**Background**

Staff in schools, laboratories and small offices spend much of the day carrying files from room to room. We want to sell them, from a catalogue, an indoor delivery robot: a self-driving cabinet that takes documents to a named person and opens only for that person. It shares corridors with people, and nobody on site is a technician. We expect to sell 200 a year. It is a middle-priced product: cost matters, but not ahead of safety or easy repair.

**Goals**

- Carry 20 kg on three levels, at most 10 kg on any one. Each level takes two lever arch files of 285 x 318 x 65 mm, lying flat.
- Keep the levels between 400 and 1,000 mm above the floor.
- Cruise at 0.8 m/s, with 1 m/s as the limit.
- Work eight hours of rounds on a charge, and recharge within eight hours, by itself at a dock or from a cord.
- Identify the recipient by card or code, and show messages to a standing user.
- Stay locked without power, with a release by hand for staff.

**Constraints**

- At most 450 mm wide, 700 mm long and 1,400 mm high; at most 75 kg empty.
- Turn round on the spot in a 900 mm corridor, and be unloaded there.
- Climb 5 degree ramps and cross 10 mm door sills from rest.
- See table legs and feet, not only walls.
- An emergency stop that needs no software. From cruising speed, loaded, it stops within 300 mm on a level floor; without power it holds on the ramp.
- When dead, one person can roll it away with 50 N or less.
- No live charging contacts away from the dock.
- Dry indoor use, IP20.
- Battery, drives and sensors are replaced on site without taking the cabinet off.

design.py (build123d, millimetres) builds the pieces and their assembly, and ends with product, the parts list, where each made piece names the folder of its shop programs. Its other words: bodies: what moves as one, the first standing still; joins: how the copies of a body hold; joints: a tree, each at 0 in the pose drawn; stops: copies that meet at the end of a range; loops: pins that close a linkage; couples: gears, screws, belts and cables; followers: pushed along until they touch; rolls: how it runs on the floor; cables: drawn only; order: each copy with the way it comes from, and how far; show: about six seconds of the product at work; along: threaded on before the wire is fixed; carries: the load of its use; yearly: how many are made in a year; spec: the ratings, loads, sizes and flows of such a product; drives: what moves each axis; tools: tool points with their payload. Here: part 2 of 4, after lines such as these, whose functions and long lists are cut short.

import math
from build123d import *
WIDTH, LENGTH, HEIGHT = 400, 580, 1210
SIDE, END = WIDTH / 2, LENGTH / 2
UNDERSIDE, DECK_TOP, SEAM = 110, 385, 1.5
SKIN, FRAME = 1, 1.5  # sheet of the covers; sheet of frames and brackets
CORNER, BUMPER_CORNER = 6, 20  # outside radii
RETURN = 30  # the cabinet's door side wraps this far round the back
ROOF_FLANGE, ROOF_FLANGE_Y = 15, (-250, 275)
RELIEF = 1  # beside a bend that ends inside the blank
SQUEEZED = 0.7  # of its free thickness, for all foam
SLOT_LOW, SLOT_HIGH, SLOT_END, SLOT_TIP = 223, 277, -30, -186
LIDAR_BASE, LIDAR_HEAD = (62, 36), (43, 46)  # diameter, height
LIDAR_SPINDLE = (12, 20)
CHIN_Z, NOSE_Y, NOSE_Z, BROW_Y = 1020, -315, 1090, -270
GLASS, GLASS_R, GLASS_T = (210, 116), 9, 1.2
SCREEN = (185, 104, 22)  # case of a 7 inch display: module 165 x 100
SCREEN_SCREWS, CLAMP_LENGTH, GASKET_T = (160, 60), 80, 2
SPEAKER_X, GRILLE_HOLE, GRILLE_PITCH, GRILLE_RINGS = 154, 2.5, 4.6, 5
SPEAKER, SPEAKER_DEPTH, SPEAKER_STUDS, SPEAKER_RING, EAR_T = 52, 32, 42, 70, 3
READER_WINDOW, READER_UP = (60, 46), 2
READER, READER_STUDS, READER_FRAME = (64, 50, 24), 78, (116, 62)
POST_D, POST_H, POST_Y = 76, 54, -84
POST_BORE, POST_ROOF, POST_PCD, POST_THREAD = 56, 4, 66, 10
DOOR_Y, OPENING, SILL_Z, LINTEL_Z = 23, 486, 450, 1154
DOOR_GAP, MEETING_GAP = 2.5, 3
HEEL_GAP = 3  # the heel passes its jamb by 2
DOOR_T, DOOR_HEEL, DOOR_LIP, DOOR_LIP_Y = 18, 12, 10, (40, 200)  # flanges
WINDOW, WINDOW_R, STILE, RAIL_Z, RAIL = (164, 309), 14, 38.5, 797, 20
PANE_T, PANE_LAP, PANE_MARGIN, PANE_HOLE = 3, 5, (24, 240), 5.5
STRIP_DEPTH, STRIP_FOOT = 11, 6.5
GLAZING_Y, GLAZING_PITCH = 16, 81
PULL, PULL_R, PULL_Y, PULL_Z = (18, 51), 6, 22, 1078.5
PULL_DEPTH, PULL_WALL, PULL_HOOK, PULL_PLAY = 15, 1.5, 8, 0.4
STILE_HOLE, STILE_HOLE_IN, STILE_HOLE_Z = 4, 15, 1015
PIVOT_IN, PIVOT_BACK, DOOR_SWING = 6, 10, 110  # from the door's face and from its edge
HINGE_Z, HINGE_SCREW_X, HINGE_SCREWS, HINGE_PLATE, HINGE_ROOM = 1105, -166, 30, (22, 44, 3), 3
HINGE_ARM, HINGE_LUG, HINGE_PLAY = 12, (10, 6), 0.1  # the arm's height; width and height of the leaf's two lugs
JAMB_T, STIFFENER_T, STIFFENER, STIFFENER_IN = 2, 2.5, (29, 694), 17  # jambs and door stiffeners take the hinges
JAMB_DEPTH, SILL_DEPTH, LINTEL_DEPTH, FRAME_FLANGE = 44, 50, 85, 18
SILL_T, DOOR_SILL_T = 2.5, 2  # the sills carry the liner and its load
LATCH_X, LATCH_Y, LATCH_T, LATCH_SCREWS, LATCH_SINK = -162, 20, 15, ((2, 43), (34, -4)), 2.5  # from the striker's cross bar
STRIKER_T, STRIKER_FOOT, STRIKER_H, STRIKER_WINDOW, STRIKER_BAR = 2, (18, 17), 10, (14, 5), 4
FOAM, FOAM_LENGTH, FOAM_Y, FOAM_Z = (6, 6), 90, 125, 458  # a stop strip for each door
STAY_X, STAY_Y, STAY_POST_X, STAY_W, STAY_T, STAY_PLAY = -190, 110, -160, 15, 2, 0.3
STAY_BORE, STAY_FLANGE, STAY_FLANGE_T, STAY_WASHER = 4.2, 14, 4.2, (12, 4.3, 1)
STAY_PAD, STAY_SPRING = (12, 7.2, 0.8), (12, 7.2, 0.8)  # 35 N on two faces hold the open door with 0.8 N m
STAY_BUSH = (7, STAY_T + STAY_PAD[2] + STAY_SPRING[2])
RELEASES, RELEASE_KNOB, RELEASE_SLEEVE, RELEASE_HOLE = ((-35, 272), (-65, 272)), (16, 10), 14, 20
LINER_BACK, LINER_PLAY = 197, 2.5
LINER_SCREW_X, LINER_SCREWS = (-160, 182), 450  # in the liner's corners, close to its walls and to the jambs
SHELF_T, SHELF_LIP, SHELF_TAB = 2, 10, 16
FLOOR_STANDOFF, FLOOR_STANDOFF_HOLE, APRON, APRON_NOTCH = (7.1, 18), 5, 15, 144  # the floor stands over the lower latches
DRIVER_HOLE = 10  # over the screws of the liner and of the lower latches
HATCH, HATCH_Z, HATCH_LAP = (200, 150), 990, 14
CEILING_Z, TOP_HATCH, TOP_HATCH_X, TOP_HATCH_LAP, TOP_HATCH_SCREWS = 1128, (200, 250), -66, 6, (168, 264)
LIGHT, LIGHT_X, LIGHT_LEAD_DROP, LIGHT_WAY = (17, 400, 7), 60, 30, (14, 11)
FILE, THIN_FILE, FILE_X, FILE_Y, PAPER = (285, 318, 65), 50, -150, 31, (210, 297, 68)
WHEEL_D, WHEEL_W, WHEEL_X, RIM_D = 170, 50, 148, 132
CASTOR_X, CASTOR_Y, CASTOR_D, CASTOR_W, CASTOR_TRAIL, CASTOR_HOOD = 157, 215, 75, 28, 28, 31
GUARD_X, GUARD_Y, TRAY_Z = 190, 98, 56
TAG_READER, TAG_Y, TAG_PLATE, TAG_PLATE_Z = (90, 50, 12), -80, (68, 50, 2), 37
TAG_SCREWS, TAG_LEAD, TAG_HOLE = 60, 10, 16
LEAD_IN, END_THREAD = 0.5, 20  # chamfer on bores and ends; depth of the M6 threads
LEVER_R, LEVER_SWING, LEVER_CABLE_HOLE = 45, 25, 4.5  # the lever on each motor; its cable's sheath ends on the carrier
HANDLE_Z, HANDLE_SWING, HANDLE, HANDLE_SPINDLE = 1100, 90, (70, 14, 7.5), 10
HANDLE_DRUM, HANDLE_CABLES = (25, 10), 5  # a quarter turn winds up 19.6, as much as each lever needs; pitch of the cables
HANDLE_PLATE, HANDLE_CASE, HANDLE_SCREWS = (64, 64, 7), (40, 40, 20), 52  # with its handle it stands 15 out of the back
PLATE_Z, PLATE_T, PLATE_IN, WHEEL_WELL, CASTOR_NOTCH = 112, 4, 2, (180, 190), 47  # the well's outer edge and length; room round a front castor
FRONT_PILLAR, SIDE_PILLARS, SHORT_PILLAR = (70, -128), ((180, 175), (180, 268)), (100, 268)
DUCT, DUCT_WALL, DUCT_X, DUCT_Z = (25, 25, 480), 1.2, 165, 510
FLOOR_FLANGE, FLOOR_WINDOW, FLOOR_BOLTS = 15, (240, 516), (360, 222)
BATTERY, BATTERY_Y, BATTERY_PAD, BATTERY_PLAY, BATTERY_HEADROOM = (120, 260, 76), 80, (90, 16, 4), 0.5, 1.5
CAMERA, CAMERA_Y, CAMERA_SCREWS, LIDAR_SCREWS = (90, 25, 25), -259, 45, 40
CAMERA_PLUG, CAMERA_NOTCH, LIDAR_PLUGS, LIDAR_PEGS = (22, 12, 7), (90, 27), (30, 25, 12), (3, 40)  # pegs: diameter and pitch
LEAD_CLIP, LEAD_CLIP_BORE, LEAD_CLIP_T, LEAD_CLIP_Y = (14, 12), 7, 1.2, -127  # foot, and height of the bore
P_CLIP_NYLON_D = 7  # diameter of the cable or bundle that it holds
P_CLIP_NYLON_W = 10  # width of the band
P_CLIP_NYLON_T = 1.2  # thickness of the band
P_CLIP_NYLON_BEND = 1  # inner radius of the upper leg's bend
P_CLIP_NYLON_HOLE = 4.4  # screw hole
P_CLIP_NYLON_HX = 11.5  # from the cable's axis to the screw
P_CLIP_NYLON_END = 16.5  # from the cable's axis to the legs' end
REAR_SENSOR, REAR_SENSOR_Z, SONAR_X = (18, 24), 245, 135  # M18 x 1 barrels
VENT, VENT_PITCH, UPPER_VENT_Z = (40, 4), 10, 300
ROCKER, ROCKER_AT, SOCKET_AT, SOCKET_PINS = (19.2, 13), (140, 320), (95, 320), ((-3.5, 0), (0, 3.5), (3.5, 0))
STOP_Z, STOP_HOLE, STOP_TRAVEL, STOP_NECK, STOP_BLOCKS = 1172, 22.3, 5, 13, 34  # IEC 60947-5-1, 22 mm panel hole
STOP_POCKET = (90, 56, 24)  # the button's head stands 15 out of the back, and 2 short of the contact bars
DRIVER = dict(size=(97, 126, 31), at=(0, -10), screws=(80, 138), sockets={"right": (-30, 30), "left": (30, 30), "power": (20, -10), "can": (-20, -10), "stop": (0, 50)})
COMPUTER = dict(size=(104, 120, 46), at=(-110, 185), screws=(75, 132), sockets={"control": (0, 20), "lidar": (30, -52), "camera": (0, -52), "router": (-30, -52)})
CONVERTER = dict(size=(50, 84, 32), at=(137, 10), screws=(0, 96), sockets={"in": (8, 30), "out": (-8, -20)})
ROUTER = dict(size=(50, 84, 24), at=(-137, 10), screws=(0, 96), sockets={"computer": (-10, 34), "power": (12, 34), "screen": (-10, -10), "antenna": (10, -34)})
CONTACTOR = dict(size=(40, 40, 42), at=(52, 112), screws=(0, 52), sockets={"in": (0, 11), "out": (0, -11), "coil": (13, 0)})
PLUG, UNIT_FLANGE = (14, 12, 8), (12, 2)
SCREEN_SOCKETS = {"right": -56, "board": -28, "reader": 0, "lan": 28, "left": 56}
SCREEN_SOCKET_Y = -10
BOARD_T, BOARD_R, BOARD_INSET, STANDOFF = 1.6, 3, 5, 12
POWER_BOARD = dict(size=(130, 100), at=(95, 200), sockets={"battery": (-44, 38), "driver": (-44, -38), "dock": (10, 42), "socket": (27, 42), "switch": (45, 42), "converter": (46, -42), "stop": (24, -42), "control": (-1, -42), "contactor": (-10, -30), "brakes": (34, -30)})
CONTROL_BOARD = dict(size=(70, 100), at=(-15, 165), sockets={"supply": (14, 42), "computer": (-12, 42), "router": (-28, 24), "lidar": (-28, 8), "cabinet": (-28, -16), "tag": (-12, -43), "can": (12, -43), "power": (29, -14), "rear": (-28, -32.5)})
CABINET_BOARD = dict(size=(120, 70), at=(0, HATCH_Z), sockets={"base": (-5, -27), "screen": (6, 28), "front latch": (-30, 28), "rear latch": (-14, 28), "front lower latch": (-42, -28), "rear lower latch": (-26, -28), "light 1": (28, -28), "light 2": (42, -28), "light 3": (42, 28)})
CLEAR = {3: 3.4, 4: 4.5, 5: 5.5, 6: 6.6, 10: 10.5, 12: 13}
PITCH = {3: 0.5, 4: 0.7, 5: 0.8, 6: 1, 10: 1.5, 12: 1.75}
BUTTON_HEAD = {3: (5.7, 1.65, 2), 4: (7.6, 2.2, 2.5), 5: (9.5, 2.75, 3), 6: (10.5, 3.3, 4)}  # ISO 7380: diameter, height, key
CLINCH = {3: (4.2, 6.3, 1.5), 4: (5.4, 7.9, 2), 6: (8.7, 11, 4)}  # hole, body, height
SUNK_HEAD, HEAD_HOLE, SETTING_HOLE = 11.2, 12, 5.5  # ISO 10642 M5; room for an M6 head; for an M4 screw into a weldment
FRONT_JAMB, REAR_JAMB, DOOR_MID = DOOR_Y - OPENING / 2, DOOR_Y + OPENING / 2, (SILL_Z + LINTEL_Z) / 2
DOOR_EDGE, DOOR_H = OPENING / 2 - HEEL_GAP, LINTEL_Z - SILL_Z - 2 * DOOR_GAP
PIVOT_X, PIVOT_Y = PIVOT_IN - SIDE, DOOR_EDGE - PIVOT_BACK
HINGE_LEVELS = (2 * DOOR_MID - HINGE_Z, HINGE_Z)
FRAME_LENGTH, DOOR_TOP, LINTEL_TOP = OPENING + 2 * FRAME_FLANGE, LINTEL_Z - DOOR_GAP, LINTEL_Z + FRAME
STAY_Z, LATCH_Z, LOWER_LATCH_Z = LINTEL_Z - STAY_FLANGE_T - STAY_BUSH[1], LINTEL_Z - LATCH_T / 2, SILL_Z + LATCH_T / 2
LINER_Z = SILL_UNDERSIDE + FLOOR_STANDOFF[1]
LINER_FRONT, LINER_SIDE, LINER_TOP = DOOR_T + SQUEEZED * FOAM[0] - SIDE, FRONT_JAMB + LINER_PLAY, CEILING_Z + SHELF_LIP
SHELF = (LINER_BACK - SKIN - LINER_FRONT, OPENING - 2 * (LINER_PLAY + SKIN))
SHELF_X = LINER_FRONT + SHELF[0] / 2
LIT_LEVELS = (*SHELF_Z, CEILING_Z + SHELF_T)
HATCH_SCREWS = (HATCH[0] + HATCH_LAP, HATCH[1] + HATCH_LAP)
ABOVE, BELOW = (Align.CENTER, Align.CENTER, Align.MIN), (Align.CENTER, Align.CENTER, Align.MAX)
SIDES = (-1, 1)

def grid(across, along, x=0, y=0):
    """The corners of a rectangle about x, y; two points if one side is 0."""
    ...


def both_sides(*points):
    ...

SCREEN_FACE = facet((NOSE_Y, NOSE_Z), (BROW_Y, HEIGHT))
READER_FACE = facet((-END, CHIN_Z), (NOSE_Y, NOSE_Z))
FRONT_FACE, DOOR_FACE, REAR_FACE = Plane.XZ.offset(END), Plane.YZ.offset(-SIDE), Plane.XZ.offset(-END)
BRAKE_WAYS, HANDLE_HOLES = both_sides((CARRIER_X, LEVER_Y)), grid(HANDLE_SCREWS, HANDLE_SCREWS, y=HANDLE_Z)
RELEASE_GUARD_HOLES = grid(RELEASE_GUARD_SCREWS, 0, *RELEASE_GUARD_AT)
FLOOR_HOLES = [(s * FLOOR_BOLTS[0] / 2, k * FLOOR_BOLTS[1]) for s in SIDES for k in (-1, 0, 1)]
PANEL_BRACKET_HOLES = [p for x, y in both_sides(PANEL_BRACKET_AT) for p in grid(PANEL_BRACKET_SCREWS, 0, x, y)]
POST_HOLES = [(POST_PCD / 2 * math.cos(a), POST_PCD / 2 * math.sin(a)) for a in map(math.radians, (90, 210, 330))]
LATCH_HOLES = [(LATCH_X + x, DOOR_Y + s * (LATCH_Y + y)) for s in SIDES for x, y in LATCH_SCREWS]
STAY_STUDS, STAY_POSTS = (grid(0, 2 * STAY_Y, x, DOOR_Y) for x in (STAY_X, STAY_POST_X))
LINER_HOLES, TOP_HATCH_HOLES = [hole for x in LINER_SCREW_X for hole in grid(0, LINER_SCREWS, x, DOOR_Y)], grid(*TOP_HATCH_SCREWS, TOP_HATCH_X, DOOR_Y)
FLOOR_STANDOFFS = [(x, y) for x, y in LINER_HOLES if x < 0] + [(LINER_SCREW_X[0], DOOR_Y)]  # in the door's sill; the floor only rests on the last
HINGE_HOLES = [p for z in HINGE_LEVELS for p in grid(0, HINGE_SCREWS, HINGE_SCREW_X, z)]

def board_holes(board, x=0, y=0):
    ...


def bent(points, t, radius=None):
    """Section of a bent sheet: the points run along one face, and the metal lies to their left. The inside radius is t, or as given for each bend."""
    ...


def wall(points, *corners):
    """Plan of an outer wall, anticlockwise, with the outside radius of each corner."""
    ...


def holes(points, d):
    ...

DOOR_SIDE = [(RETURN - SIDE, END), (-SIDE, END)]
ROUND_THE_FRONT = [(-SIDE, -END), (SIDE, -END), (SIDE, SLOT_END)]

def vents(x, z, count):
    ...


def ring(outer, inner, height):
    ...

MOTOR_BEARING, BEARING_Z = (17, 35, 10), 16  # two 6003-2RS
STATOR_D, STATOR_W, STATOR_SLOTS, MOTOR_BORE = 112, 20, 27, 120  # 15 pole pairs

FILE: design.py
def make_motor_rim():
    half, seat = WHEEL_W / 2 - 2, BEARING_Z - MOTOR_BEARING[2] / 2
    with BuildPart() as rim:
        with BuildSketch(Plane.XZ):
            Polygon((0, half + 2), (22, half + 2), (26, half), (RIM_D / 2, half), (RIM_D / 2, -half + 5), (MOTOR_BORE / 2, -half + 5), (MOTOR_BORE / 2, 15), (22, 15), (22, seat), (MOTOR_BEARING[1] / 2, seat), (MOTOR_BEARING[1] / 2, seat + MOTOR_BEARING[2]), (12, seat + MOTOR_BEARING[2]), (12, half - 1), (0, half - 1), align=None)
        revolve(axis=Axis.Z)
        with BuildSketch(Plane.XY.offset(half)) as panels:
            with PolarLocations(0, 6, start_angle=15):
                Polygon((34, -7), (60, -18), (60, 18), (34, 7), align=None)
            fillet(panels.vertices(), 3)
        extrude(amount=-4, mode=Mode.SUBTRACT)
    return rim.part


def make_motor_cover():
    half, seat = WHEEL_W / 2 - 2, MOTOR_BEARING[2] / 2 - BEARING_Z
    with BuildPart() as cover:
        with BuildSketch(Plane.XZ):
            Polygon((9, -half - 2), (24, -half - 2), (28, -half), (RIM_D / 2, -half), (RIM_D / 2, -half + 5), (22, -half + 5), (22, seat), (MOTOR_BEARING[1] / 2, seat), (MOTOR_BEARING[1] / 2, seat - MOTOR_BEARING[2]), (9, seat - MOTOR_BEARING[2]), align=None)
        revolve(axis=Axis.Z)
    return cover.part


def tread(outer, inner, width, shoulder):
    """Section of a crowned solid tyre."""
    with BuildSketch() as section:
        with BuildLine():
            Polyline((outer / 2 - shoulder, width / 2), (inner / 2, width / 2), (inner / 2, -width / 2), (outer / 2 - shoulder, -width / 2))
            ThreePointArc((outer / 2 - shoulder, -width / 2), (outer / 2, 0), (outer / 2 - shoulder, width / 2))
        make_face()
    return section.sketch


def make_tyre():
    with BuildPart() as tyre:
        with BuildSketch(Plane.XZ):
            add(tread(WHEEL_D, RIM_D, WHEEL_W, 12))
        revolve(axis=Axis.Z)
    return tyre.part


# ---------------------------------------------------------------- castor, bought; it seats at z = 0 and trails toward +y

CASTOR_AXLE = (0, CASTOR_TRAIL, CASTOR_D / 2 - PLATE_Z)
CASTOR_STEM, CASTOR_RACE, CASTOR_T = 50, 7, 2.5
CASTOR_SHOULDER = (26, 18)  # the cheeks fall away behind the race: length and drop


def make_castor_head():
    with BuildPart() as head:
        Cylinder(CASTOR_HOOD, CASTOR_RACE, align=BELOW)
        fillet(head.edges().group_by(Axis.Z)[-1], 3)
        Cylinder(12 / 2, CASTOR_STEM, align=ABOVE)
        chamfer(head.edges().group_by(Axis.Z)[-1], 1)
        Cylinder(8, CASTOR_RACE + 6, align=BELOW)
        with Locations((0, 0, -CASTOR_RACE - 5.2)):
            Cylinder(14, 2.5, align=BELOW)
    return head.part


def make_castor_fork():
    top, rear, foot = -CASTOR_RACE - 0.1, CASTOR_TRAIL + 12, CASTOR_AXLE[2] - 9
    with BuildPart() as fork:
        with BuildSketch(Plane.XY.offset(top)):
            for r, mode in ((CASTOR_HOOD, Mode.ADD), (CASTOR_HOOD - CASTOR_T, Mode.SUBTRACT)):
                Circle(r, mode=mode)
                Rectangle(2 * r, rear, align=(Align.CENTER, Align.MIN), mode=mode)
        extrude(amount=foot - top)
        with BuildSketch(Plane.YZ):  # the hood's edge falls at 45 degrees to the axle
            Polygon((-CASTOR_HOOD - 1, foot + 53), (-CASTOR_HOOD - 1, foot), (52 - CASTOR_HOOD, foot), align=None)
            Polygon((rear - CASTOR_SHOULDER[0], top), (rear, top - CASTOR_SHOULDER[1]), (rear, top), align=None)
        extrude(amount=CASTOR_HOOD + 1, both=True, mode=Mode.SUBTRACT)
        with Locations((0, 0, top)):
            Cylinder(CASTOR_HOOD, 5, align=BELOW)
        Hole(8.05)
        with Locations(Location(CASTOR_AXLE, (0, 90, 0))):
            Cylinder(4, 2 * CASTOR_HOOD)
            with Locations((0, 0, CASTOR_HOOD + 2), (0, 0, -CASTOR_HOOD - 2)):
                Cylinder(7, 4)
    return fork.part


def make_castor_wheel():
    with BuildPart() as wheel:
        with BuildSketch(Plane.XZ):
            add(tread(CASTOR_D, CASTOR_D - 24, CASTOR_W, 7))
        revolve(axis=Axis.Z)
        Cylinder(CASTOR_D / 2 - 12, CASTOR_W - 8)
        Cylinder(8, 2 * (CASTOR_HOOD - CASTOR_T) - 0.4)
        Hole(4.05)
    return wheel.part


# ---------------------------------------------------------------- cabinet


def make_cabinet_shell():
    """Door side, front and the forward half of the blind side, with both cheeks of the head."""
    root = CORNER + RELIEF - END  # the corner bends end under the cheeks
    chin_y = -END + (NOSE_Y + END) * RELIEF / (NOSE_Z - CHIN_Z)
    with BuildPart() as shell:
        with BuildSketch(Plane.XY.offset(DECK_TOP)):
            add(wall([*DOOR_SIDE, *ROUND_THE_FRONT], CORNER, CORNER, CORNER))
        extrude(amount=CHIN_Z - DECK_TOP)
        with BuildSketch(Plane.XY.offset(CHIN_Z)):
            add(wall([*DOOR_SIDE, (-SIDE, root)], CORNER))
            add(wall([(SIDE, root), (SIDE, SLOT_END)]))
        extrude(amount=HEIGHT - CHIN_Z)
        for x in (-SIDE, SIDE - SKIN):
            with BuildSketch(Plane.YZ.offset(x)):  # the strip ahead of the brow belongs to the cheek
                with Locations((root, CHIN_Z + RELIEF)):
                    Rectangle(BROW_Y - root, HEIGHT, align=Align.MIN)
            extrude(amount=SKIN, mode=Mode.SUBTRACT)
            with BuildSketch(Plane.YZ.offset(x)):
                Polygon((BROW_Y, CHIN_Z + RELIEF), (BROW_Y, HEIGHT), (NOSE_Y, NOSE_Z), (chin_y, CHIN_Z + RELIEF), align=None)
            extrude(amount=SKIN)
        with BuildSketch(DOOR_FACE):
            with Locations((DOOR_Y, DOOR_MID)):
                Rectangle(OPENING, LINTEL_Z - SILL_Z)
        extrude(amount=SKIN, mode=Mode.SUBTRACT)
    return shell.part


def make_cabinet_back():
    with BuildPart() as back:
        with BuildSketch(Plane.XY.offset(DECK_TOP)):
            add(wall([(SIDE, SLOT_END), (SIDE, END), (RETURN - SIDE, END)], CORNER))
        extrude(amount=HEIGHT - DECK_TOP)
        with BuildSketch(REAR_FACE):
            with Locations((0, STOP_Z)):
                RectangleRounded(STOP_POCKET[0] - 2 * SKIN, STOP_POCKET[1] - 2 * SKIN, 3)
            with Locations((0, HANDLE_Z)):
                RectangleRounded(HANDLE_CASE[0] + 1, HANDLE_CASE[1] + 1, 2)
            add(holes(HANDLE_HOLES, CLEAR[4]))
            for s in SIDES:
                add(vents(s * 110, LINTEL_Z + VENT[0] / 2, 7))
        extrude(amount=SKIN, mode=Mode.SUBTRACT)
    return back.part


def make_stop_pocket():
    """Welded behind the opening in the back; it opens toward +z."""
    length, width, depth = STOP_POCKET
    with BuildPart() as pocket:
        for plane, span, across in ((Plane.XZ, length, width), (Plane.YZ, width, length)):
            with BuildSketch(plane):
                add(bent([(-span / 2, depth), (-span / 2, 0), (span / 2, 0), (span / 2, depth)], SKIN))
            extrude(amount=across / 2 - 2 * SKIN, both=True)
        Hole(STOP_HOLE / 2)
    return pocket.part


def grille():
    with BuildSketch() as pattern:
        Circle(GRILLE_HOLE / 2)
        for k in range(1, GRILLE_RINGS + 1):
            with PolarLocations(k * GRILLE_PITCH, 6 * k):
                Circle(GRILLE_HOLE / 2)
    return pattern.sketch


def make_roof():
    """The roof and both facets of the head, folded from one strip; a flange on each side laps inside the wall."""
    x, (front, rear) = SIDE - SKIN, ROOF_FLANGE_Y
    with BuildPart() as roof:
        with BuildSketch(Plane.YZ):
            add(bent([(END - SKIN, HEIGHT), (BROW_Y, HEIGHT), (NOSE_Y, NOSE_Z), (-END, CHIN_Z)], SKIN))
        extrude(amount=SIDE - SKIN, both=True)
        fillet(roof.edges().filter_by(Axis.Z).group_by(Axis.Y)[-1], CORNER - SKIN)
        with Locations(*[(s * x, (front + rear) / 2, HEIGHT) for s in SIDES]):
            Box(2 * (2 * SKIN + RELIEF), rear - front + 2 * RELIEF, 2 * SKIN, mode=Mode.SUBTRACT)
        with BuildSketch(Plane.XZ.offset(-rear)):
            add(bent([(x, HEIGHT - ROOF_FLANGE), (x, HEIGHT), (-x, HEIGHT), (-x, HEIGHT - ROOF_FLANGE)], SKIN))
        extrude(amount=rear - front)
        with BuildSketch(SCREEN_FACE):
            RectangleRounded(SCREEN[0] + 1, SCREEN[1] + 1, 2)
            with Locations(*grid(2 * SPEAKER_X, 0)):
                add(grille())
        with BuildSketch(READER_FACE):
            with Locations((0, READER_UP)):
                RectangleRounded(*READER_WINDOW, 1.5)
        with BuildSketch(Plane.XY.offset(HEIGHT)):
            with Locations((0, POST_Y)):
                Circle(12.2 / 2)  # the antenna's M12 stud
                add(holes(POST_HOLES, CLEAR[4]))
        extrude(amount=-SKIN, mode=Mode.SUBTRACT)
    return roof.part


def pan(length, width, t, ends, sides):
    """A sheet on z = 0 with a flange of height ends at +-x and one of height sides at +-y; its corners are notched."""
    with BuildPart() as part:
        for plane, span, across, high in ((Plane.XZ, length, width, ends), (Plane.YZ, width, length, sides)):
            with BuildSketch(plane):
                add(bent([(-span / 2, high), (-span / 2, 0), (span / 2, 0), (span / 2, high)], t))
            extrude(amount=across / 2 - 2 * t - RELIEF - CORNER / 2, both=True)
    return part.part


def make_cabinet_floor():
    with BuildPart() as floor:
        add(pan(WIDTH - 2 * SKIN, LENGTH - 2 * SKIN, FRAME, FLOOR_FLANGE, FLOOR_FLANGE))
        with BuildSketch():
            RectangleRounded(*FLOOR_WINDOW, 15)
            add(holes(FLOOR_HOLES, CLINCH[6][0]))
            add(holes(RELEASES, CLEAR[10]))
            add(holes(PANEL_BRACKET_HOLES + RELEASE_GUARD_HOLES, DRIVER_HOLE))
            add(holes(both_sides(*SIDE_PILLARS), HEAD_HOLE))  # the heads of the deck screws locate the cabinet
        extrude(amount=FRAME, mode=Mode.SUBTRACT)
    return floor.part


def frame_angle(depth, length, t=FRAME):
    """An angle along y: its web lies on z = 0 and reaches depth from the outer face at x = 0; its flange is welded to the wall."""
    with BuildPart() as angle:
        with BuildSketch(Plane.XZ):
            add(bent([(SKIN, FRAME_FLANGE), (SKIN, 0), (depth, 0)], t))
        extrude(amount=length / 2, both=True)
    return angle.part


def make_sill():
    with BuildPart() as sill:
        add(frame_angle(SILL_DEPTH, FRAME_LENGTH, SILL_T))
        with Locations(*grid(0, LINER_SCREWS, SIDE - LINER_SCREW_X[1])):
            Hole(FLOOR_STANDOFF[0] / 2)
    return sill.part


def make_door_sill():
    """Both lower latches lie on it."""
    with BuildPart() as sill:
        add(frame_angle(LINTEL_DEPTH, FRAME_LENGTH, DOOR_SILL_T))
        with Locations(*[(x + SIDE, y - DOOR_Y) for x, y in FLOOR_STANDOFFS]):
            Hole(FLOOR_STANDOFF[0] / 2)
        with Locations(*[(x + SIDE, y - DOOR_Y) for x, y in LATCH_HOLES]):
            Hole(CLINCH[4][0] / 2)
    return sill.part


def make_jamb():
    with BuildPart() as jamb:
        add(frame_angle(JAMB_DEPTH, LINTEL_Z - SILL_Z, JAMB_T))
        with Locations(*[(x + SIDE, z - DOOR_MID) for x, z in HINGE_HOLES]):
            Hole(CLINCH[4][0] / 2)
    return jamb.part


def make_lintel():
    """Both upper latches and the posts of both stays hang under it."""
    with BuildPart() as lintel:
        add(frame_angle(LINTEL_DEPTH, FRAME_LENGTH))
        with Locations(*[(x + SIDE, y - DOOR_Y) for x, y in STAY_POSTS + LATCH_HOLES]):
            Hole(CLINCH[4][0] / 2)
    return lintel.part


def make_liner():
    rear = REAR_JAMB - LINER_PLAY
    with BuildPart() as liner:
        with BuildSketch(Plane.XY.offset(LINER_Z)):
            add(bent([(LINER_FRONT, LINER_SIDE), (LINER_BACK, LINER_SIDE), (LINER_BACK, rear), (LINER_FRONT, rear)], SKIN))
        extrude(amount=LINER_TOP - LINER_Z)
        with BuildSketch(Plane.XZ):  # the hinges sit straight on the jambs
            with Locations(*[(LINER_FRONT, z) for z in HINGE_LEVELS]):
                RectangleRounded(2 * (HINGE_PLATE[0] + HINGE_ROOM), HINGE_PLATE[1] + 2 * HINGE_ROOM, HINGE_ROOM)
        extrude(amount=END, both=True, mode=Mode.SUBTRACT)
        with BuildSketch(Plane.XZ):
            with Locations((0, HATCH_Z)):
                RectangleRounded(*HATCH, 8)
            add(holes(grid(*HATCH_SCREWS, y=HATCH_Z), CLINCH[3][0]))
            add(holes([(LIGHT_X, z - LIGHT_LEAD_DROP) for z in LIT_LEVELS], LIGHT_WAY[0]))
        extrude(amount=END, mode=Mode.SUBTRACT)
    return liner.part


def liner_pan(tab, hole=0):
    with BuildPart() as sheet:
        add(pan(*SHELF, SHELF_T, SHELF_LIP, tab))
        if hole:
            with Locations(*[(u - SHELF_X, v - DOOR_Y) for u, v in LINER_HOLES]):
                Hole(hole / 2)
    return sheet.part


def make_shelf():
    return liner_pan(SHELF_TAB, DRIVER_HOLE)


def make_liner_floor():
    """Its apron closes the gap over the sill, but for the mouths of the lower latches."""
    x, y, corner = SHELF[0] / 2, SHELF[1] / 2, 2 * SHELF_T + RELIEF + CORNER / 2
    with BuildPart() as floor:
        with BuildSketch(Plane.XZ):
            add(bent([(SHELF_T - x, -APRON), (SHELF_T - x, 0), (x, 0), (x, SHELF_LIP)], SHELF_T))
        extrude(amount=y - corner, both=True)
        with BuildSketch(Plane.YZ):
            add(bent([(-y, SHELF_LIP), (-y, 0), (y, 0), (y, SHELF_LIP)], SHELF_T))
        extrude(amount=x - corner, both=True)
        with Locations((-x, 0)):
            Box(4 * SHELF_T, APRON_NOTCH, 2 * APRON, mode=Mode.SUBTRACT)
        with Locations(*[(u - SHELF_X, v - DOOR_Y) for u, v in LINER_HOLES]):
            Hole(FLOOR_STANDOFF_HOLE / 2)
        with Locations(*[(u - SHELF_X, v - DOOR_Y) for u, v in LATCH_HOLES]):
            Hole(DRIVER_HOLE / 2)
    return floor.part


def make_ceiling():
    """It slides in under the latches; they, the stays, the antenna and the stop button are reached again through its opening."""
    with BuildPart() as ceiling:
        add(liner_pan(SHELF_LIP))
        with BuildSketch(Plane((TOP_HATCH_X - SHELF_X, 0, 0))):
            RectangleRounded(*TOP_HATCH, 8)
            add(holes(grid(*TOP_HATCH_SCREWS), CLINCH[3][0]))
        extrude(amount=SHELF_T, mode=Mode.SUBTRACT)
    return ceiling.part


def make_top_hatch():
    with BuildPart() as hatch:
        with BuildSketch():
            RectangleRounded(TOP_HATCH[0] + 2 * TOP_HATCH_LAP, TOP_HATCH[1] + 2 * HATCH_LAP, 6)
            add(holes(grid(*TOP_HATCH_SCREWS), CLEAR[3]), mode=Mode.SUBTRACT)
        extrude(amount=SKIN)
    return hatch.part


def make_hatch():
    """It carries the cabinet board on its back."""
    with BuildPart() as hatch:
        with BuildSketch():
            RectangleRounded(HATCH[0] + 2 * HATCH_LAP, HATCH[1] + 2 * HATCH_LAP, 6)
            add(holes(grid(*HATCH_SCREWS), CLEAR[3]), mode=Mode.SUBTRACT)
            add(holes(board_holes(CABINET_BOARD), CLINCH[3][0]), mode=Mode.SUBTRACT)
        extrude(amount=SKIN)
    return hatch.part


def make_foam_strip():
    with BuildPart() as strip:
        Box(FOAM[1], FOAM_LENGTH, FOAM[0], align=ABOVE)
    return strip.part


def make_roof_post():
    with BuildPart() as post:
        Cylinder(POST_D / 2, POST_H, align=ABOVE)
        chamfer(post.edges().filter_by(GeomType.CIRCLE), LEAD_IN)
        with Locations(Plane.YX):
            Hole(POST_BORE / 2, POST_H - POST_ROOF)
        with Locations(*[Location(p, (180, 0, 0)) for p in POST_HOLES]):
            Hole(4 / 2, POST_THREAD)
            Hole((4 - PITCH[4]) / 2, POST_THREAD + 3 * PITCH[4])
    return post.part


def make_speaker_ring():
    """Spot-welded behind the grille; its studs carry the speaker."""
    with BuildPart() as plate:
        with BuildSketch():
            RectangleRounded(SPEAKER_RING, SPEAKER_RING, 5)
            Circle(SPEAKER / 2 - 1, mode=Mode.SUBTRACT)
            add(holes(grid(SPEAKER_STUDS, SPEAKER_STUDS), 3), mode=Mode.SUBTRACT)
        extrude(amount=-FRAME)
    return plate.part


def make_reader_frame():
    """Spot-welded behind the window; it locates the reader's nose."""
    with BuildPart() as plate:
        with BuildSketch():
            RectangleRounded(*READER_FRAME, 5)
            Rectangle(READER[0] + 0.6, READER[1] + 0.6, mode=Mode.SUBTRACT)
            add(holes(grid(READER_STUDS, 0), 3), mode=Mode.SUBTRACT)
        extrude(amount=-FRAME)
    return plate.part


def make_screen_gasket():
    with BuildPart() as gasket:
        with BuildSketch():
            RectangleRounded(GLASS[0] - 2, GLASS[1] - 2, GLASS_R - 1)
            RectangleRounded(SCREEN[0] + 1, SCREEN[1] + 1, 2, mode=Mode.SUBTRACT)
        extrude(amount=GASKET_T)
    return gasket.part


def make_screen_clamp():
    """In the screen's coordinates: it lies on the screen's back, and its leg bears on the inside of the head."""
    leg = SCREEN[0] / 2 + 3
    with BuildPart() as clamp:
        with BuildSketch(Plane.XZ):
            add(bent([(leg, -SKIN - SQUEEZED * GASKET_T), (leg, -SCREEN[2]), (SCREEN_SCREWS[0] / 2 - 8, -SCREEN[2])], FRAME))
        extrude(amount=CLAMP_LENGTH / 2, both=True)
        with Locations(*grid(0, SCREEN_SCREWS[1], SCREEN_SCREWS[0] / 2)):
            Hole(CLEAR[3] / 2)
    return clamp.part


# ---------------------------------------------------------------- doors; x runs in from the outer face, y from the meeting line


def make_rear_door():
    meeting, low, high = MEETING_GAP / 2, DOOR_MID - DOOR_H / 2, DOOR_MID + DOOR_H / 2
    with BuildPart() as door:
        with BuildSketch(Plane.XY.offset(low + 2 * SKIN)):
            add(bent([(DOOR_HEEL, DOOR_EDGE), (0, DOOR_EDGE), (0, meeting), (DOOR_T, meeting)], SKIN))
        extrude(amount=DOOR_H - 4 * SKIN)
        with BuildSketch(Plane.XZ.offset(-meeting - 2 * SKIN)):
            add(bent([(DOOR_T, high), (0, high), (0, low), (DOOR_T, low), (DOOR_T, low + DOOR_LIP)], SKIN))
        extrude(amount=meeting + 4 * SKIN - DOOR_EDGE)
        with BuildSketch(Plane.XY.offset(low)):  # the lip leaves room for the lower striker and the stile
            for y, side in zip(DOOR_LIP_Y, (Align.MAX, Align.MIN)):
                with Locations((DOOR_T, y)):
                    Rectangle(2 * SKIN, DOOR_EDGE, align=(Align.MAX, side))
        extrude(amount=DOOR_LIP, mode=Mode.SUBTRACT)
        with Locations((STAY_X + SIDE, STAY_Y, high)):
            Hole(4 / 2, SKIN)
        with BuildSketch(Plane.YZ):
            with Locations(*grid(0, RAIL + WINDOW[1], STILE + WINDOW[0] / 2, RAIL_Z)):
                RectangleRounded(*WINDOW, WINDOW_R)
            with Locations((PULL_Y, PULL_Z)):
                RectangleRounded(PULL[0] + 2 * PULL_PLAY, PULL[1] + 2 * PULL_PLAY, PULL_R + PULL_PLAY)
            add(holes(grid(0, GLAZING_PITCH, GLAZING_Y, RAIL_Z), CLEAR[3]))
            add(holes([(DOOR_EDGE - STILE_HOLE_IN, STILE_HOLE_Z)], STILE_HOLE))
        extrude(amount=SKIN, mode=Mode.SUBTRACT)
    return door.part


def make_front_door():
    """The rear door's mirror image, without the small hole."""
    with BuildPart() as door:
        add(make_rear_door())
        with BuildSketch(Plane.YZ):
            add(holes([(DOOR_EDGE - STILE_HOLE_IN, STILE_HOLE_Z)], STILE_HOLE))
        extrude(amount=SKIN)
        mirror(about=Plane.XZ, mode=Mode.REPLACE)
    return door.part


def make_door_stiffener():
    """Welded inside the hinge stile, from flange to flange; x runs toward the meeting line. The lugs of each hinge leaf drop into a notch, which locates the pivot."""
    with BuildPart() as bar:
        with BuildSketch():
            RectangleRounded(*STIFFENER, 2)
            add(holes([(STILE_HOLE_IN - STIFFENER_IN, DOOR_MID - STILE_HOLE_Z)], STILE_HOLE), mode=Mode.SUBTRACT)
            with Locations(*[(PIVOT_BACK + HINGE_LUG[0] / 2 - STIFFENER_IN, z - DOOR_MID) for z in HINGE_LEVELS]):
                Rectangle(STIFFENER[0], HINGE_ARM + 2 * HINGE_LUG[1] + 3 * HINGE_PLAY, align=(Align.MAX, Align.CENTER), mode=Mode.SUBTRACT)
        extrude(amount=STIFFENER_T)
    return bar.part


def make_stile_angle():
    """Welded to stiffener and heel, it closes the hinge stile to a tube from flange to flange; each hinge arm passes a notch."""
    inner = DOOR_EDGE - STIFFENER_IN - STIFFENER[0] / 2
    with BuildPart() as angle:
        with BuildSketch():
            add(bent([(SKIN + STIFFENER_T, inner), (DOOR_HEEL, inner), (DOOR_HEEL, DOOR_EDGE - SKIN)], SKIN))
        extrude(amount=STIFFENER[1] / 2, both=True)
        with Locations(*[(DOOR_HEEL, DOOR_EDGE, z - DOOR_MID) for z in HINGE_LEVELS]):
            Box(4 * SKIN, 3 * STIFFENER[0], HINGE_ARM + HINGE_ROOM, mode=Mode.SUBTRACT)
    return angle.part

def make_rear_striker():
    """In the door's coordinates, about the latch's middle plane. Its foot is spot-welded beside the flange; the latch's bolt swings into its window. Turned over, it is the other door's lower striker."""
    bar, face, top, step = LATCH_X + SIDE, LATCH_Y - STRIKER_T / 2, DOOR_TOP - 2 * SKIN - LATCH_Z, DOOR_T + 2
    low, tip, half = top - STRIKER_FOOT[1], bar + STRIKER_BAR, STRIKER_H / 2
    with BuildPart() as striker:
        with BuildSketch(Plane.XY.offset(low)):
            add(bent([(SKIN, face + STRIKER_FOOT[0]), (SKIN, face), (DOOR_HEEL, face)], STRIKER_T))
        extrude(amount=STRIKER_FOOT[1])
        with BuildSketch(Plane.XZ.offset(-face)):
            Polygon((DOOR_HEEL, low), (step, -half), (tip, -half), (tip, half), (step + half - top, half), (step, top), (DOOR_HEEL, top), align=None)
            with Locations((bar, 0)):
                RectangleRounded(*STRIKER_WINDOW, 0.5, align=(Align.MAX, Align.CENTER), mode=Mode.SUBTRACT)
        extrude(amount=-STRIKER_T)
    return striker.part


def make_front_striker():
    with BuildPart() as striker:
        add(make_rear_striker())
        mirror(about=Plane.XZ, mode=Mode.REPLACE)
    return striker.part


def make_stay():
    """It turns on the door's bush, at the origin; the end of its slot meets the lintel's bush when the door is fully open."""
    stud, post = (Vector(x - PIVOT_X, STAY_Y - PIVOT_Y) for x in (STAY_X, STAY_POST_X))
    near, far = (post - stud).length - 3, (post - stud.rotate(Axis.Z, -DOOR_SWING)).length - STAY_PLAY / 2
    with BuildPart() as stay:
        with BuildSketch():
            SlotCenterPoint((far / 2, 0), (far, 0), STAY_W)
            SlotCenterPoint(((near + far) / 2, 0), (far, 0), STAY_BUSH[0] + STAY_PLAY, mode=Mode.SUBTRACT)
            Circle((STAY_BUSH[0] + STAY_PLAY) / 2, mode=Mode.SUBTRACT)
        extrude(amount=STAY_T)
    return stay.part


def make_stay_bush():
    """Flange down on the door, flange up under the lintel."""
    with BuildPart() as bush:
        Cylinder(STAY_BUSH[0] / 2, STAY_BUSH[1], align=ABOVE)
        chamfer(bush.edges().group_by(Axis.Z)[0], STAY_PLAY)
        with Locations((0, 0, STAY_BUSH[1])):
            Cylinder(STAY_FLANGE / 2, STAY_FLANGE_T, align=ABOVE)
        Hole(STAY_BORE / 2)
    return bush.part


def make_stay_spring():
    return ring(*STAY_SPRING)


def make_pane():
    """Origin: the meeting line at the middle rail. The wide margin passes the standoff of the glazing screw, so that the screw clamps through metal."""
    edge, foot = STILE - PANE_LAP, RAIL / 2 - PANE_LAP
    with BuildPart() as pane:
        with BuildSketch() as outline:
            with Locations((edge, foot)):
                Rectangle(WINDOW[0] + 2 * PANE_LAP, WINDOW[1] + 2 * PANE_LAP, align=Align.MIN)
                Rectangle(*PANE_MARGIN, align=(Align.MAX, Align.MIN))
            fillet(outline.vertices(), 4)
            add(holes([(GLAZING_Y, GLAZING_PITCH / 2)], PANE_HOLE), mode=Mode.SUBTRACT)
        extrude(amount=PANE_T / 2, both=True)
    return pane.part


def make_glazing_strip():
    """Clamps both panes of a door along the meeting stile; it narrows to pass the pull."""
    length, inner = RAIL + 2 * (WINDOW[1] + PANE_LAP), STILE - PANE_LAP - PANE_MARGIN[0]
    with BuildPart() as strip:
        with BuildSketch():
            add(bent([(STRIP_DEPTH, STILE), (0, STILE), (0, STILE - STRIP_FOOT)], SKIN))
        extrude(amount=length / 2, both=True)
        with BuildSketch(Plane.YZ):
            with Locations((inner, 0)):
                Rectangle(STILE - STRIP_FOOT - inner, 2 * PANE_MARGIN[1], align=(Align.MIN, Align.CENTER))
            add(holes(grid(0, GLAZING_PITCH, GLAZING_Y), CLINCH[3][0]), mode=Mode.SUBTRACT)
        extrude(amount=SKIN)
    return strip.part


def make_pull():
    """A flush cup; the fingertip hooks behind its rim, toward -x."""
    with BuildPart() as pull:
        with BuildSketch():
            RectangleRounded(*PULL, PULL_R)
        extrude(amount=SKIN)
        with BuildSketch(Plane.XY.offset(SKIN)):
            with Locations((0.5 - (PULL_HOOK + 0.5) / 2, 0)):
                RectangleRounded(PULL[0] + PULL_HOOK + 0.5, PULL[1] + 10, 3)
        extrude(amount=PULL_DEPTH - SKIN)
        with BuildSketch():
            RectangleRounded(PULL[0] - 2 * PULL_WALL, PULL[1] - 2 * PULL_WALL, PULL_R - PULL_WALL)
        extrude(amount=PULL_DEPTH - PULL_WALL, mode=Mode.SUBTRACT)
        with BuildSketch(Plane.XY.offset(SKIN + PULL_WALL)):
            with Locations((-PULL_HOOK / 2, 0)):
                RectangleRounded(PULL[0] + PULL_HOOK - 2 * PULL_WALL, PULL[1] + 10 - 2 * PULL_WALL, PULL_WALL)
        extrude(amount=PULL_DEPTH - SKIN - 2 * PULL_WALL, mode=Mode.SUBTRACT)
    return pull.part


# Concealed gooseneck hinge, bought; the pivot is z, x runs into the cabinet, y along the shut door
HINGE_PIN, HINGE_EYE, HINGE_NECK, HINGE_SWEEP = 5, 4.2, (-1.8, 3.5), (13.5, 19)


def make_hinge_arm():
    jamb, front = -PIVOT_BACK - HEEL_GAP, LINER_FRONT - PIVOT_X
    with BuildPart() as arm:
        with BuildSketch():
            Circle(HINGE_SWEEP[1])
            Circle(HINGE_SWEEP[0], mode=Mode.SUBTRACT)
            Rectangle(HINGE_SWEEP[1], HINGE_SWEEP[1], align=Align.MIN, mode=Mode.INTERSECT)
            Polygon((front, jamb), (front + 7, jamb), (HINGE_SWEEP[1], 0), (HINGE_SWEEP[0], 0), align=None)
            with Locations((HINGE_NECK[0], 0)):
                Rectangle(HINGE_NECK[1] - HINGE_NECK[0], HINGE_SWEEP[1] - 0.5, align=Align.MIN)
            Circle(HINGE_EYE)
            Circle(HINGE_PIN / 2 + 0.04, mode=Mode.SUBTRACT)
        extrude(amount=HINGE_ARM / 2, both=True)
        with BuildSketch(Plane.XZ.offset(-jamb)):
            with Locations((front + HINGE_PLATE[0] / 2, 0)):
                RectangleRounded(*HINGE_PLATE[:2], 3)
            add(holes(grid(0, HINGE_SCREWS, HINGE_SCREW_X - PIVOT_X), SETTING_HOLE), mode=Mode.SUBTRACT)
        extrude(amount=-HINGE_PLATE[2])
    return arm.part


def make_hinge_leaf():
    foot, inner, half = SKIN + STIFFENER_T - PIVOT_IN, (HINGE_ARM + HINGE_PLAY) / 2, HINGE_LUG[0] / 2
    with BuildPart() as leaf:
        for s in SIDES:
            with BuildSketch(Plane.XY.offset(s * inner)):
                Polygon((-HINGE_EYE, -half), (HINGE_EYE, -half), (HINGE_EYE, half), (foot + 2, 16), (foot, 16), (foot, half), (-HINGE_EYE, half), align=None)
            extrude(amount=s * HINGE_LUG[1])
            with Locations((foot, 5, s * (inner + 10))):
                Box(2, 22, 20, align=(Align.MIN, Align.CENTER, Align.CENTER))
        Cylinder(HINGE_PIN / 2, 2 * inner)
    return leaf.part


# ---------------------------------------------------------------- bought units, but for their faces

# Rotary latch; origin: the striker's cross bar, in the middle plane; x runs into the cabinet, y toward the hinge
LATCH_CASE, LATCH_ROOM, LATCH_MOUTH = ((-17, -12), (58, 62)), ((-15.5, -10.5), (41.5, 48)), 9  # corner and size
BOLT_AT, BOLT_T, BOLT_PIN, BOLT_HUB, BOLT_TAIL, BOLT_SWING = (2, 12), 3, 5, 8, (6, 19), 45
PRONG, PRONGS = 5, ((-5.7, -4), (STRIKER_BAR + 0.05, -8))  # width; corner of the bolt's hook, and of its finger
PAWL_AT, PAWL, PAWL_PIN, PAWL_HUB, PAWL_SWING = (19, 28.5), (13.8, 5), 3, 4, 25


def make_latch():
    with BuildPart() as latch:
        with BuildSketch():
            with Locations(LATCH_CASE[0]):
                RectangleRounded(*LATCH_CASE[1], 2, align=Align.MIN)
            with Locations((STRIKER_BAR + 1, 0)):
                Rectangle(LATCH_CASE[1][0], LATCH_MOUTH, align=(Align.MAX, Align.CENTER), mode=Mode.SUBTRACT)
        extrude(amount=LATCH_T / 2, both=True)
        with BuildSketch():
            with Locations(LATCH_ROOM[0]):
                Rectangle(*LATCH_ROOM[1], align=Align.MIN)
            add(holes([BOLT_AT], BOLT_PIN), mode=Mode.SUBTRACT)
            add(holes([PAWL_AT], PAWL_PIN), mode=Mode.SUBTRACT)
        extrude(amount=BOLT_T / 2 + 0.1, both=True, mode=Mode.SUBTRACT)
        with Locations(*[Location((x, y, s * LATCH_T / 2), (180 * (s < 0), 0, 0)) for x, y in LATCH_SCREWS for s in SIDES]):
            CounterBoreHole(CLEAR[4] / 2, BUTTON_HEAD[4][0] / 2 + 0.3, LATCH_SINK)
    return latch.part


def make_latch_bolt():
    """A hook that turns into the striker's window; the pawl drops behind its tail."""
    x, y = PRONGS[0]
    with BuildPart() as bolt:
        with BuildSketch():
            with Locations(BOLT_AT):
                Rectangle(*BOLT_TAIL, align=(Align.CENTER, Align.MIN))
                Circle(BOLT_TAIL[1], mode=Mode.INTERSECT)
                Circle(BOLT_HUB)
            with Locations((x, y)):
                Rectangle(PRONG, BOLT_AT[1] - y, align=Align.MIN)
            add(holes([BOLT_AT], BOLT_PIN + 0.1), mode=Mode.SUBTRACT)
        extrude(amount=BOLT_T / 2, both=True)
    return bolt.part


def make_latch_finger():
    """Fast on the bolt's hub: the striker turns the bolt shut by it, and when the pawl lifts, the bolt's spring pushes the door ajar with it."""
    x, y = PRONGS[1]
    with BuildPart() as finger:
        with BuildSketch():
            with Locations((x, y)):
                Rectangle(PRONG, BOLT_AT[1] - y, align=Align.MIN)
            add(holes([BOLT_AT], 2 * BOLT_HUB), mode=Mode.SUBTRACT)
        extrude(amount=BOLT_T / 2, both=True)
    return finger.part


def make_latch_pawl():
    with BuildPart() as pawl:
        with BuildSketch():
            with Locations(PAWL_AT):
                Rectangle(*PAWL, align=(Align.MAX, Align.CENTER))
                Circle(PAWL[0], mode=Mode.INTERSECT)
                Circle(PAWL_HUB)
                Circle(PAWL_PIN / 2 + 0.05, mode=Mode.SUBTRACT)
        extrude(amount=BOLT_T / 2, both=True)
    return pawl.part


def make_release_pull():
    """The knob hangs below z = 0; the M10 sleeve above it takes the Bowden cables of both latches of a door."""
    with BuildPart() as pull:
        with Locations((0, 0, -RELEASE_SLEEVE)):
            Cylinder(RELEASE_KNOB[0] / 2, RELEASE_KNOB[1], align=BELOW)
        fillet(pull.edges().filter_by(GeomType.CIRCLE), 3)
        Cylinder(3, RELEASE_SLEEVE, align=BELOW)
        Cylinder(10 / 2, RELEASE_SLEEVE, align=ABOVE)
        Cylinder(7.5, 3, align=BELOW)
    return pull.part


def make_brake_handle_case():
    """Its plate lies on the outside of the back. Return spring, switch and cable adjusters are inside."""
    with BuildPart() as case:
        with BuildSketch():
            RectangleRounded(*HANDLE_PLATE[:2], 6)
        extrude(amount=HANDLE_PLATE[2])
        chamfer(case.edges().group_by(Axis.Z)[-1], 1)
        with BuildSketch():
            RectangleRounded(*HANDLE_CASE[:2], 2)
        extrude(amount=-HANDLE_CASE[2])
        with Locations((0, 0, HANDLE_PLATE[2])):
            Hole(HANDLE_SPINDLE / 2 + 0.05, HANDLE_CASE[2])
        with Locations((0, 0, -HANDLE_CASE[2] / 2)):
            Cylinder(HANDLE_DRUM[0] / 2 + 3, HANDLE_DRUM[1] + 0.2, mode=Mode.SUBTRACT)
        with BuildSketch(Plane.ZX):  # both cables come in from below
            add(holes(grid(HANDLE_CABLES, 0, -HANDLE_CASE[2] / 2, -HANDLE_DRUM[0] / 2), LEVER_CABLE_HOLE))
        extrude(amount=HANDLE_CASE[1] / 2, mode=Mode.SUBTRACT)
        with Locations(*grid(HANDLE_SCREWS, HANDLE_SCREWS)):
            Cylinder(4 / 2, HANDLE_PLATE[2] - 1, align=ABOVE, mode=Mode.SUBTRACT)
    return case.part


def make_brake_handle():
    """Origin: the face of its case. Level, the brakes work; upright, the robot can be pushed."""
    with BuildPart() as handle:
        with BuildSketch(Plane.XY.offset(0.5)):
            SlotOverall(*HANDLE[:2])
            Circle(HANDLE_SPINDLE)
        extrude(amount=HANDLE[2])
        with Locations((0, 0, 0.5)):
            Cylinder(HANDLE_SPINDLE / 2, HANDLE_CASE[2] + 0.5, align=BELOW)
        with Locations((0, 0, -HANDLE_PLATE[2] - HANDLE_CASE[2] / 2)):
            Cylinder(HANDLE_DRUM[0] / 2, HANDLE_DRUM[1])
    return handle.part


def make_rear_sensor():
    """A threaded barrel behind a flat face: the sonars and the dock's receiver."""
    with BuildPart() as sensor:
        Cylinder(REAR_SENSOR[0] / 2 + 2, 2, align=ABOVE)
        chamfer(sensor.edges().group_by(Axis.Z)[-1], 1)
        Cylinder(REAR_SENSOR[0] / 2, REAR_SENSOR[1], align=BELOW)
    return sensor.part


def make_screen_glass():
    with BuildPart() as glass:
        with BuildSketch():
            RectangleRounded(*GLASS, GLASS_R)
        extrude(amount=GLASS_T)
    return glass.part


def make_screen():
    with BuildPart() as screen:
        with BuildSketch():
            RectangleRounded(*SCREEN[:2], 2)
        extrude(amount=-SCREEN[2])
        with Locations(*[(x, SCREEN_SOCKET_Y, -SCREEN[2]) for x in SCREEN_SOCKETS.values()]):
            Box(*PLUG, align=BELOW)
        with Locations(*[(x, y, -SCREEN[2]) for x, y in grid(*SCREEN_SCREWS)]):
            Cylinder(3 / 2, 7, align=ABOVE, mode=Mode.SUBTRACT)
    return screen.part


def make_speaker():
    with BuildPart() as speaker:
        with BuildSketch():
            RectangleRounded(SPEAKER, SPEAKER, 5)
            add(holes(grid(SPEAKER_STUDS, SPEAKER_STUDS), CLEAR[3]), mode=Mode.SUBTRACT)
        extrude(amount=-EAR_T)
        with BuildSketch(Plane.XZ):
            Polygon((0, 0), (0, -SPEAKER_DEPTH), (20, -SPEAKER_DEPTH), (20, -19), (14, -19), (24.5, -EAR_T), (24.5, 0), align=None)
        revolve(axis=Axis.Z)
        Cone(8, 24, 11, align=BELOW, mode=Mode.SUBTRACT)
    return speaker.part


def make_reader():
    with BuildPart() as reader:
        Box(*READER, align=BELOW)
        with BuildSketch(Plane.XY.offset(-FRAME)):
            RectangleRounded(READER_STUDS + 12, 16, 4)
            add(holes(grid(READER_STUDS, 0), CLEAR[3]), mode=Mode.SUBTRACT)
        extrude(amount=-EAR_T)
    return reader.part


def make_antenna():
    with BuildPart() as antenna:
        Cylinder(23, 40, align=ABOVE)
        fillet(antenna.edges().group_by(Axis.Z)[-1], 8)
        Cylinder(12 / 2, 12, align=BELOW)
    return antenna.part


def make_light():
    with BuildPart() as light:
        Box(*LIGHT, align=BELOW)
        fillet(light.edges().filter_by(Axis.Y).group_by(Axis.Z)[0], 4)
    return light.part


def make_lidar():
    with BuildPart() as lidar:
        Cylinder(LIDAR_BASE[0] / 2, LIDAR_BASE[1], align=ABOVE)
        with Locations((0, 0, LIDAR_BASE[1])):
            Hole(LIDAR_SPINDLE[0] / 2 + 0.05, LIDAR_SPINDLE[1])
        with Locations((0, LIDAR_BASE[0] / 2, 14)):  # sockets, with both plugs on
            Box(*LIDAR_PLUGS, align=(Align.CENTER, Align.MIN, Align.CENTER))
            Box(LIDAR_PLUGS[0], 10, LIDAR_PLUGS[2], align=(Align.CENTER, Align.MAX, Align.CENTER))
        with Locations(*grid(0, LIDAR_PEGS[1])):
            Cylinder(LIDAR_PEGS[0] / 2, FRAME, align=BELOW)
        with Locations(*grid(LIDAR_SCREWS, 0)):
            Cylinder(3 / 2, 7, align=ABOVE, mode=Mode.SUBTRACT)
    return lidar.part


def make_lidar_head():
    """Origin: the top of the lidar's base."""
    with BuildPart() as head:
        with Locations((0, 0, LIDAR_HEAD[1])):
            Cylinder(LIDAR_HEAD[0] / 2, LIDAR_HEAD[1] - 0.5, align=BELOW)
            fillet(head.edges().group_by(Axis.Z)[-1], 3)
            Cylinder(LIDAR_SPINDLE[0] / 2, LIDAR_HEAD[1] + LIDAR_SPINDLE[1], align=BELOW)
    return head.part


def make_camera():
    """It lies on its back at z = 0 and looks along z."""
    with BuildPart() as camera:
        with BuildSketch():
            RectangleRounded(*CAMERA[:2], 8)
        extrude(amount=CAMERA[2])
        with Locations((CAMERA[0] / 2, 0, CAMERA[2] / 2)):  # its USB plug
            Box(CAMERA_PLUG[0], CAMERA_PLUG[2], CAMERA_PLUG[1], align=(Align.MIN, Align.CENTER, Align.CENTER))
        with Locations(*[(x, 0, CAMERA[2]) for x in (-32, -12, 18, 32)]):
            Hole(4.5, 1)
        with Locations(*grid(CAMERA_SCREWS, 0)):
            Cylinder(3 / 2, 7, align=ABOVE, mode=Mode.SUBTRACT)
    return camera.part


def make_tag_reader():
    """It hangs under the tray, with its antenna plate on four posts."""
    drop = TRAY_Z - TAG_PLATE_Z
    with BuildPart() as reader:
        Box(*TAG_READER, align=BELOW)
        with Locations(*grid(TAG_PLATE[0] - 20, TAG_PLATE[1] - 24)):
            Cylinder(2.5, drop, align=BELOW)
        with Locations((0, 0, -drop)):
            Box(*TAG_PLATE, align=ABOVE)
        with Locations(*grid(TAG_SCREWS, 0)):
            Hole(4 / 2, 8)
    return reader.part


def make_battery():
    with BuildPart() as battery:
        Box(*BATTERY, align=ABOVE)
        fillet(battery.edges().filter_by(Axis.Z), 5)
        with Locations((0, BATTERY[1] / 2, 30)):
            Box(16, 16, 9)  # XT60 socket
    return battery.part


def electronic_unit(unit):
    """A finned case with a flange at each end and its plugs on top."""
    length, width, height = unit["size"]
    with BuildPart() as case:
        with BuildSketch():
            RectangleRounded(length, width, 3)
        extrude(amount=height)
        with BuildSketch():
            RectangleRounded(length, width + 2 * UNIT_FLANGE[0], 3)
            add(holes(grid(*unit["screws"]), CLEAR[4]), mode=Mode.SUBTRACT)
        extrude(amount=UNIT_FLANGE[1])
        with Locations(*[(s * length / 2, 0, z) for s in SIDES for z in range(10, height - 3, 6)]):
            Box(6, width, 3, mode=Mode.SUBTRACT)
        with Locations(*[(x, y, height) for x, y in unit["sockets"].values()]):
            Box(*PLUG, align=ABOVE)
    return case.part


def make_motor_driver():
    return electronic_unit(DRIVER)


def make_computer():
    return electronic_unit(COMPUTER)


def make_converter():
    return electronic_unit(CONVERTER)


def make_router():
    return electronic_unit(ROUTER)


def make_contactor():
    length, width, height = CONTACTOR["size"]
    with BuildPart() as contactor:
        Cylinder(length / 2, height, align=ABOVE)
        with BuildSketch():
            SlotOverall(width + 2 * UNIT_FLANGE[0], length / 2, rotation=90)
            add(holes(grid(*CONTACTOR["screws"]), CLEAR[4]), mode=Mode.SUBTRACT)
        extrude(amount=UNIT_FLANGE[1])
        with Locations(*[(x, y, height) for x, y in CONTACTOR["sockets"].values()]):  # two shrouded M5 terminals and the coil's plug
            Cylinder(5, PLUG[2], align=ABOVE)
    return contactor.part


def bare_board(board):
    with BuildPart() as part:
        with BuildSketch():
            RectangleRounded(*board["size"], BOARD_R)
            add(holes(board_holes(board), 3.2), mode=Mode.SUBTRACT)
        extrude(amount=BOARD_T)
    return part.part


def make_power_board():
    return bare_board(POWER_BOARD)


def make_control_board():
    return bare_board(CONTROL_BOARD)


def make_cabinet_board():
    return bare_board(CABINET_BOARD)


def make_stop_body():
    with BuildPart() as body:
        Cylinder(29.5 / 2, 11, align=ABOVE)
        fillet(body.edges().group_by(Axis.Z)[-1], 1.2)
        Cylinder(22 / 2, STOP_NECK, align=BELOW)
        with Locations((0, 0, 11)):
            Hole(9.15, STOP_TRAVEL + 4)
    return body.part


def make_stop_head():
    with BuildPart() as head:
        with Locations((0, 0, 20)):
            Cylinder(20, 19, align=ABOVE)
        fillet(head.edges().group_by(Axis.Z)[-1], 9.5)
        with Locations((0, 0, 7)):
            Cylinder(9, 14, align=ABOVE)
    return head.part


def make_stop_nut():
    return ring(29, 22, 6)


def make_stop_contacts():
    with BuildPart() as contacts:
        with Locations((0, 0, -STOP_NECK)):
            Box(29.5, 29.5, 6, align=BELOW)
            with GridLocations(0, 10, 1, 2):
                Box(38, 9.7, STOP_BLOCKS, align=BELOW)
    return contacts.part


def make_power_switch():
    with BuildPart() as switch:
        Box(19, 12.7, 11, align=BELOW)
        Box(21, 15, 2, align=ABOVE)
        with BuildSketch(Plane.XZ):
            Polygon((-8, 2), (8, 2), (8, 5), (-8, 2.5), align=None)
            for s in SIDES:  # spring barbs
                Polygon((s * 9.5, -SKIN), (s * 10.1, -SKIN), (s * 9.5, -6), align=None)
        extrude(amount=4, both=True)
        with Locations((0, 0, -11)):
            with GridLocations(7, 0, 2, 1):
                Box(0.8, 4.8, 6, align=BELOW)
    return switch.part


def make_charge_socket():
    with BuildPart() as socket:
        Cylinder(19 / 2, 2, align=ABOVE)
        Cylinder(15 / 2, 8, align=ABOVE)
        Cylinder(16 / 2, 9, align=BELOW)
        with Locations((0, 0, 8)):
            Hole(6.3, 9)
        with Locations(*[(x, y, -14) for x, y in SOCKET_PINS]):
            Cylinder(1.25, 20, align=ABOVE)
    return socket.part


def make_ring_terminal():
    with BuildPart() as terminal:
        with BuildSketch():
            Circle(4)
            Rectangle(12, 4, align=(Align.MIN, Align.CENTER))
            Circle(2.15, mode=Mode.SUBTRACT)
        extrude(amount=0.8)
        with Locations(Location((12, 0, 2.2), (0, 90, 0))):
            Cylinder(2.2, 10)
    return terminal.part


def grommet(hole, bore, panel):
    """Pushed in from +z until its tapered lip springs out behind the panel."""
    r = hole / 2
    with BuildPart() as part:
        with BuildSketch(Plane.XZ) as section:
            Polygon((bore / 2, -3), (r - 0.5, -3), (r + 0.8, -0.5), (r + 0.8, 0), (r, 0), (r, panel), (r + 2.5, panel), (r + 2.5, panel + 2), (bore / 2, panel + 2), align=None)
            fillet(section.vertices().group_by(Axis.Y)[-1], 0.8)
        revolve(axis=Axis.Z)
    return part.part


def make_p_clip_nylon_band():
    r, b = P_CLIP_NYLON_D / 2 + P_CLIP_NYLON_T / 2, P_CLIP_NYLON_BEND + P_CLIP_NYLON_T / 2  # to the middle of the band: the loop, the upper leg's bend
    zl, zu = r + P_CLIP_NYLON_T / 2, 1.5 * P_CLIP_NYLON_T + 0.2
    fall = math.asin((zl - zu - b) / (r + b))
    xb = (r + b) * math.cos(fall)
    deg = math.degrees(fall)
    with BuildPart() as band:
        with BuildLine(Plane.XZ) as path:
            Line((P_CLIP_NYLON_END, P_CLIP_NYLON_T / 2), (0, P_CLIP_NYLON_T / 2))
            CenterArc((0, zl), r, -90, -270 - deg)
            CenterArc((xb, zu + b), b, 180 - deg, 90 + deg)
            Line((xb, zu), (P_CLIP_NYLON_END, zu))
        with BuildSketch(Plane(origin=(P_CLIP_NYLON_END, 0, P_CLIP_NYLON_T / 2), x_dir=(0, 1, 0), z_dir=(-1, 0, 0))):
            Rectangle(P_CLIP_NYLON_W, P_CLIP_NYLON_T)
        sweep(path=path.line)
        with Locations((P_CLIP_NYLON_HX, 0)):
            Cylinder(P_CLIP_NYLON_HOLE / 2, 10, mode=Mode.SUBTRACT)
        fillet(band.edges().filter_by(Axis.Z).group_by(Axis.X)[-1], 0.4 * P_CLIP_NYLON_W)  # the legs' rounded ends
    return band.part


def make_lead_clip():
    """The leads run along y."""
    foot, height = LEAD_CLIP
    with BuildPart() as clip:
        Box(foot, foot, LEAD_CLIP_T, align=ABOVE)
        with BuildSketch(Plane.XZ):
            Rectangle(3, height, align=(Align.CENTER, Align.MIN))
            with Locations((0, height)):
                Circle(LEAD_CLIP_BORE / 2 + LEAD_CLIP_T)
                Circle(LEAD_CLIP_BORE / 2, mode=Mode.SUBTRACT)
        extrude(amount=3, both=True)
    return clip.part


def make_duct():
    """Wiring duct with its lid on; its back lies on y = 0."""
    with BuildPart() as duct:
        with BuildSketch():
            with Locations((0, DUCT[1] / 2)):
                RectangleRounded(*DUCT[:2], 1.5)
                Rectangle(DUCT[0] - 2 * DUCT_WALL, DUCT[1] - 2 * DUCT_WALL, mode=Mode.SUBTRACT)
        extrude(amount=DUCT[2])
        with Locations(*[(0, DUCT[1] / 2 + 1, z) for z in range(20, DUCT[2], 20)]):
            Box(DUCT[0], DUCT[1] - 10, 6, mode=Mode.SUBTRACT)
    return duct.part


def make_file(spine):
    """A lever arch file, lying flat with its spine at x = 0."""
    with BuildPart() as file:
        with BuildSketch(Plane.XZ):
            add(bent([(FILE[0], spine), (0, spine), (0, 0), (FILE[0], 0)], 2.5))
        extrude(amount=FILE[1] / 2, both=True)
        with Locations((20, 0, 2.5)):
            Box(PAPER[0] + 40, PAPER[1], spine - 5, align=(Align.MIN, Align.CENTER, Align.MIN))
        with BuildSketch(Plane.YZ):
            add(holes([(-70, spine / 2)], 26))
        extrude(amount=2.5, mode=Mode.SUBTRACT)
        with BuildSketch(Plane.YZ):
            with Locations((55, spine / 2)):
                Rectangle(160, 38)
        extrude(amount=0.8, mode=Mode.SUBTRACT)
    return file.part


def make_paper():
    with BuildPart() as paper:
        Box(*PAPER, align=(Align.MIN, Align.CENTER, Align.MIN))
    return paper.part
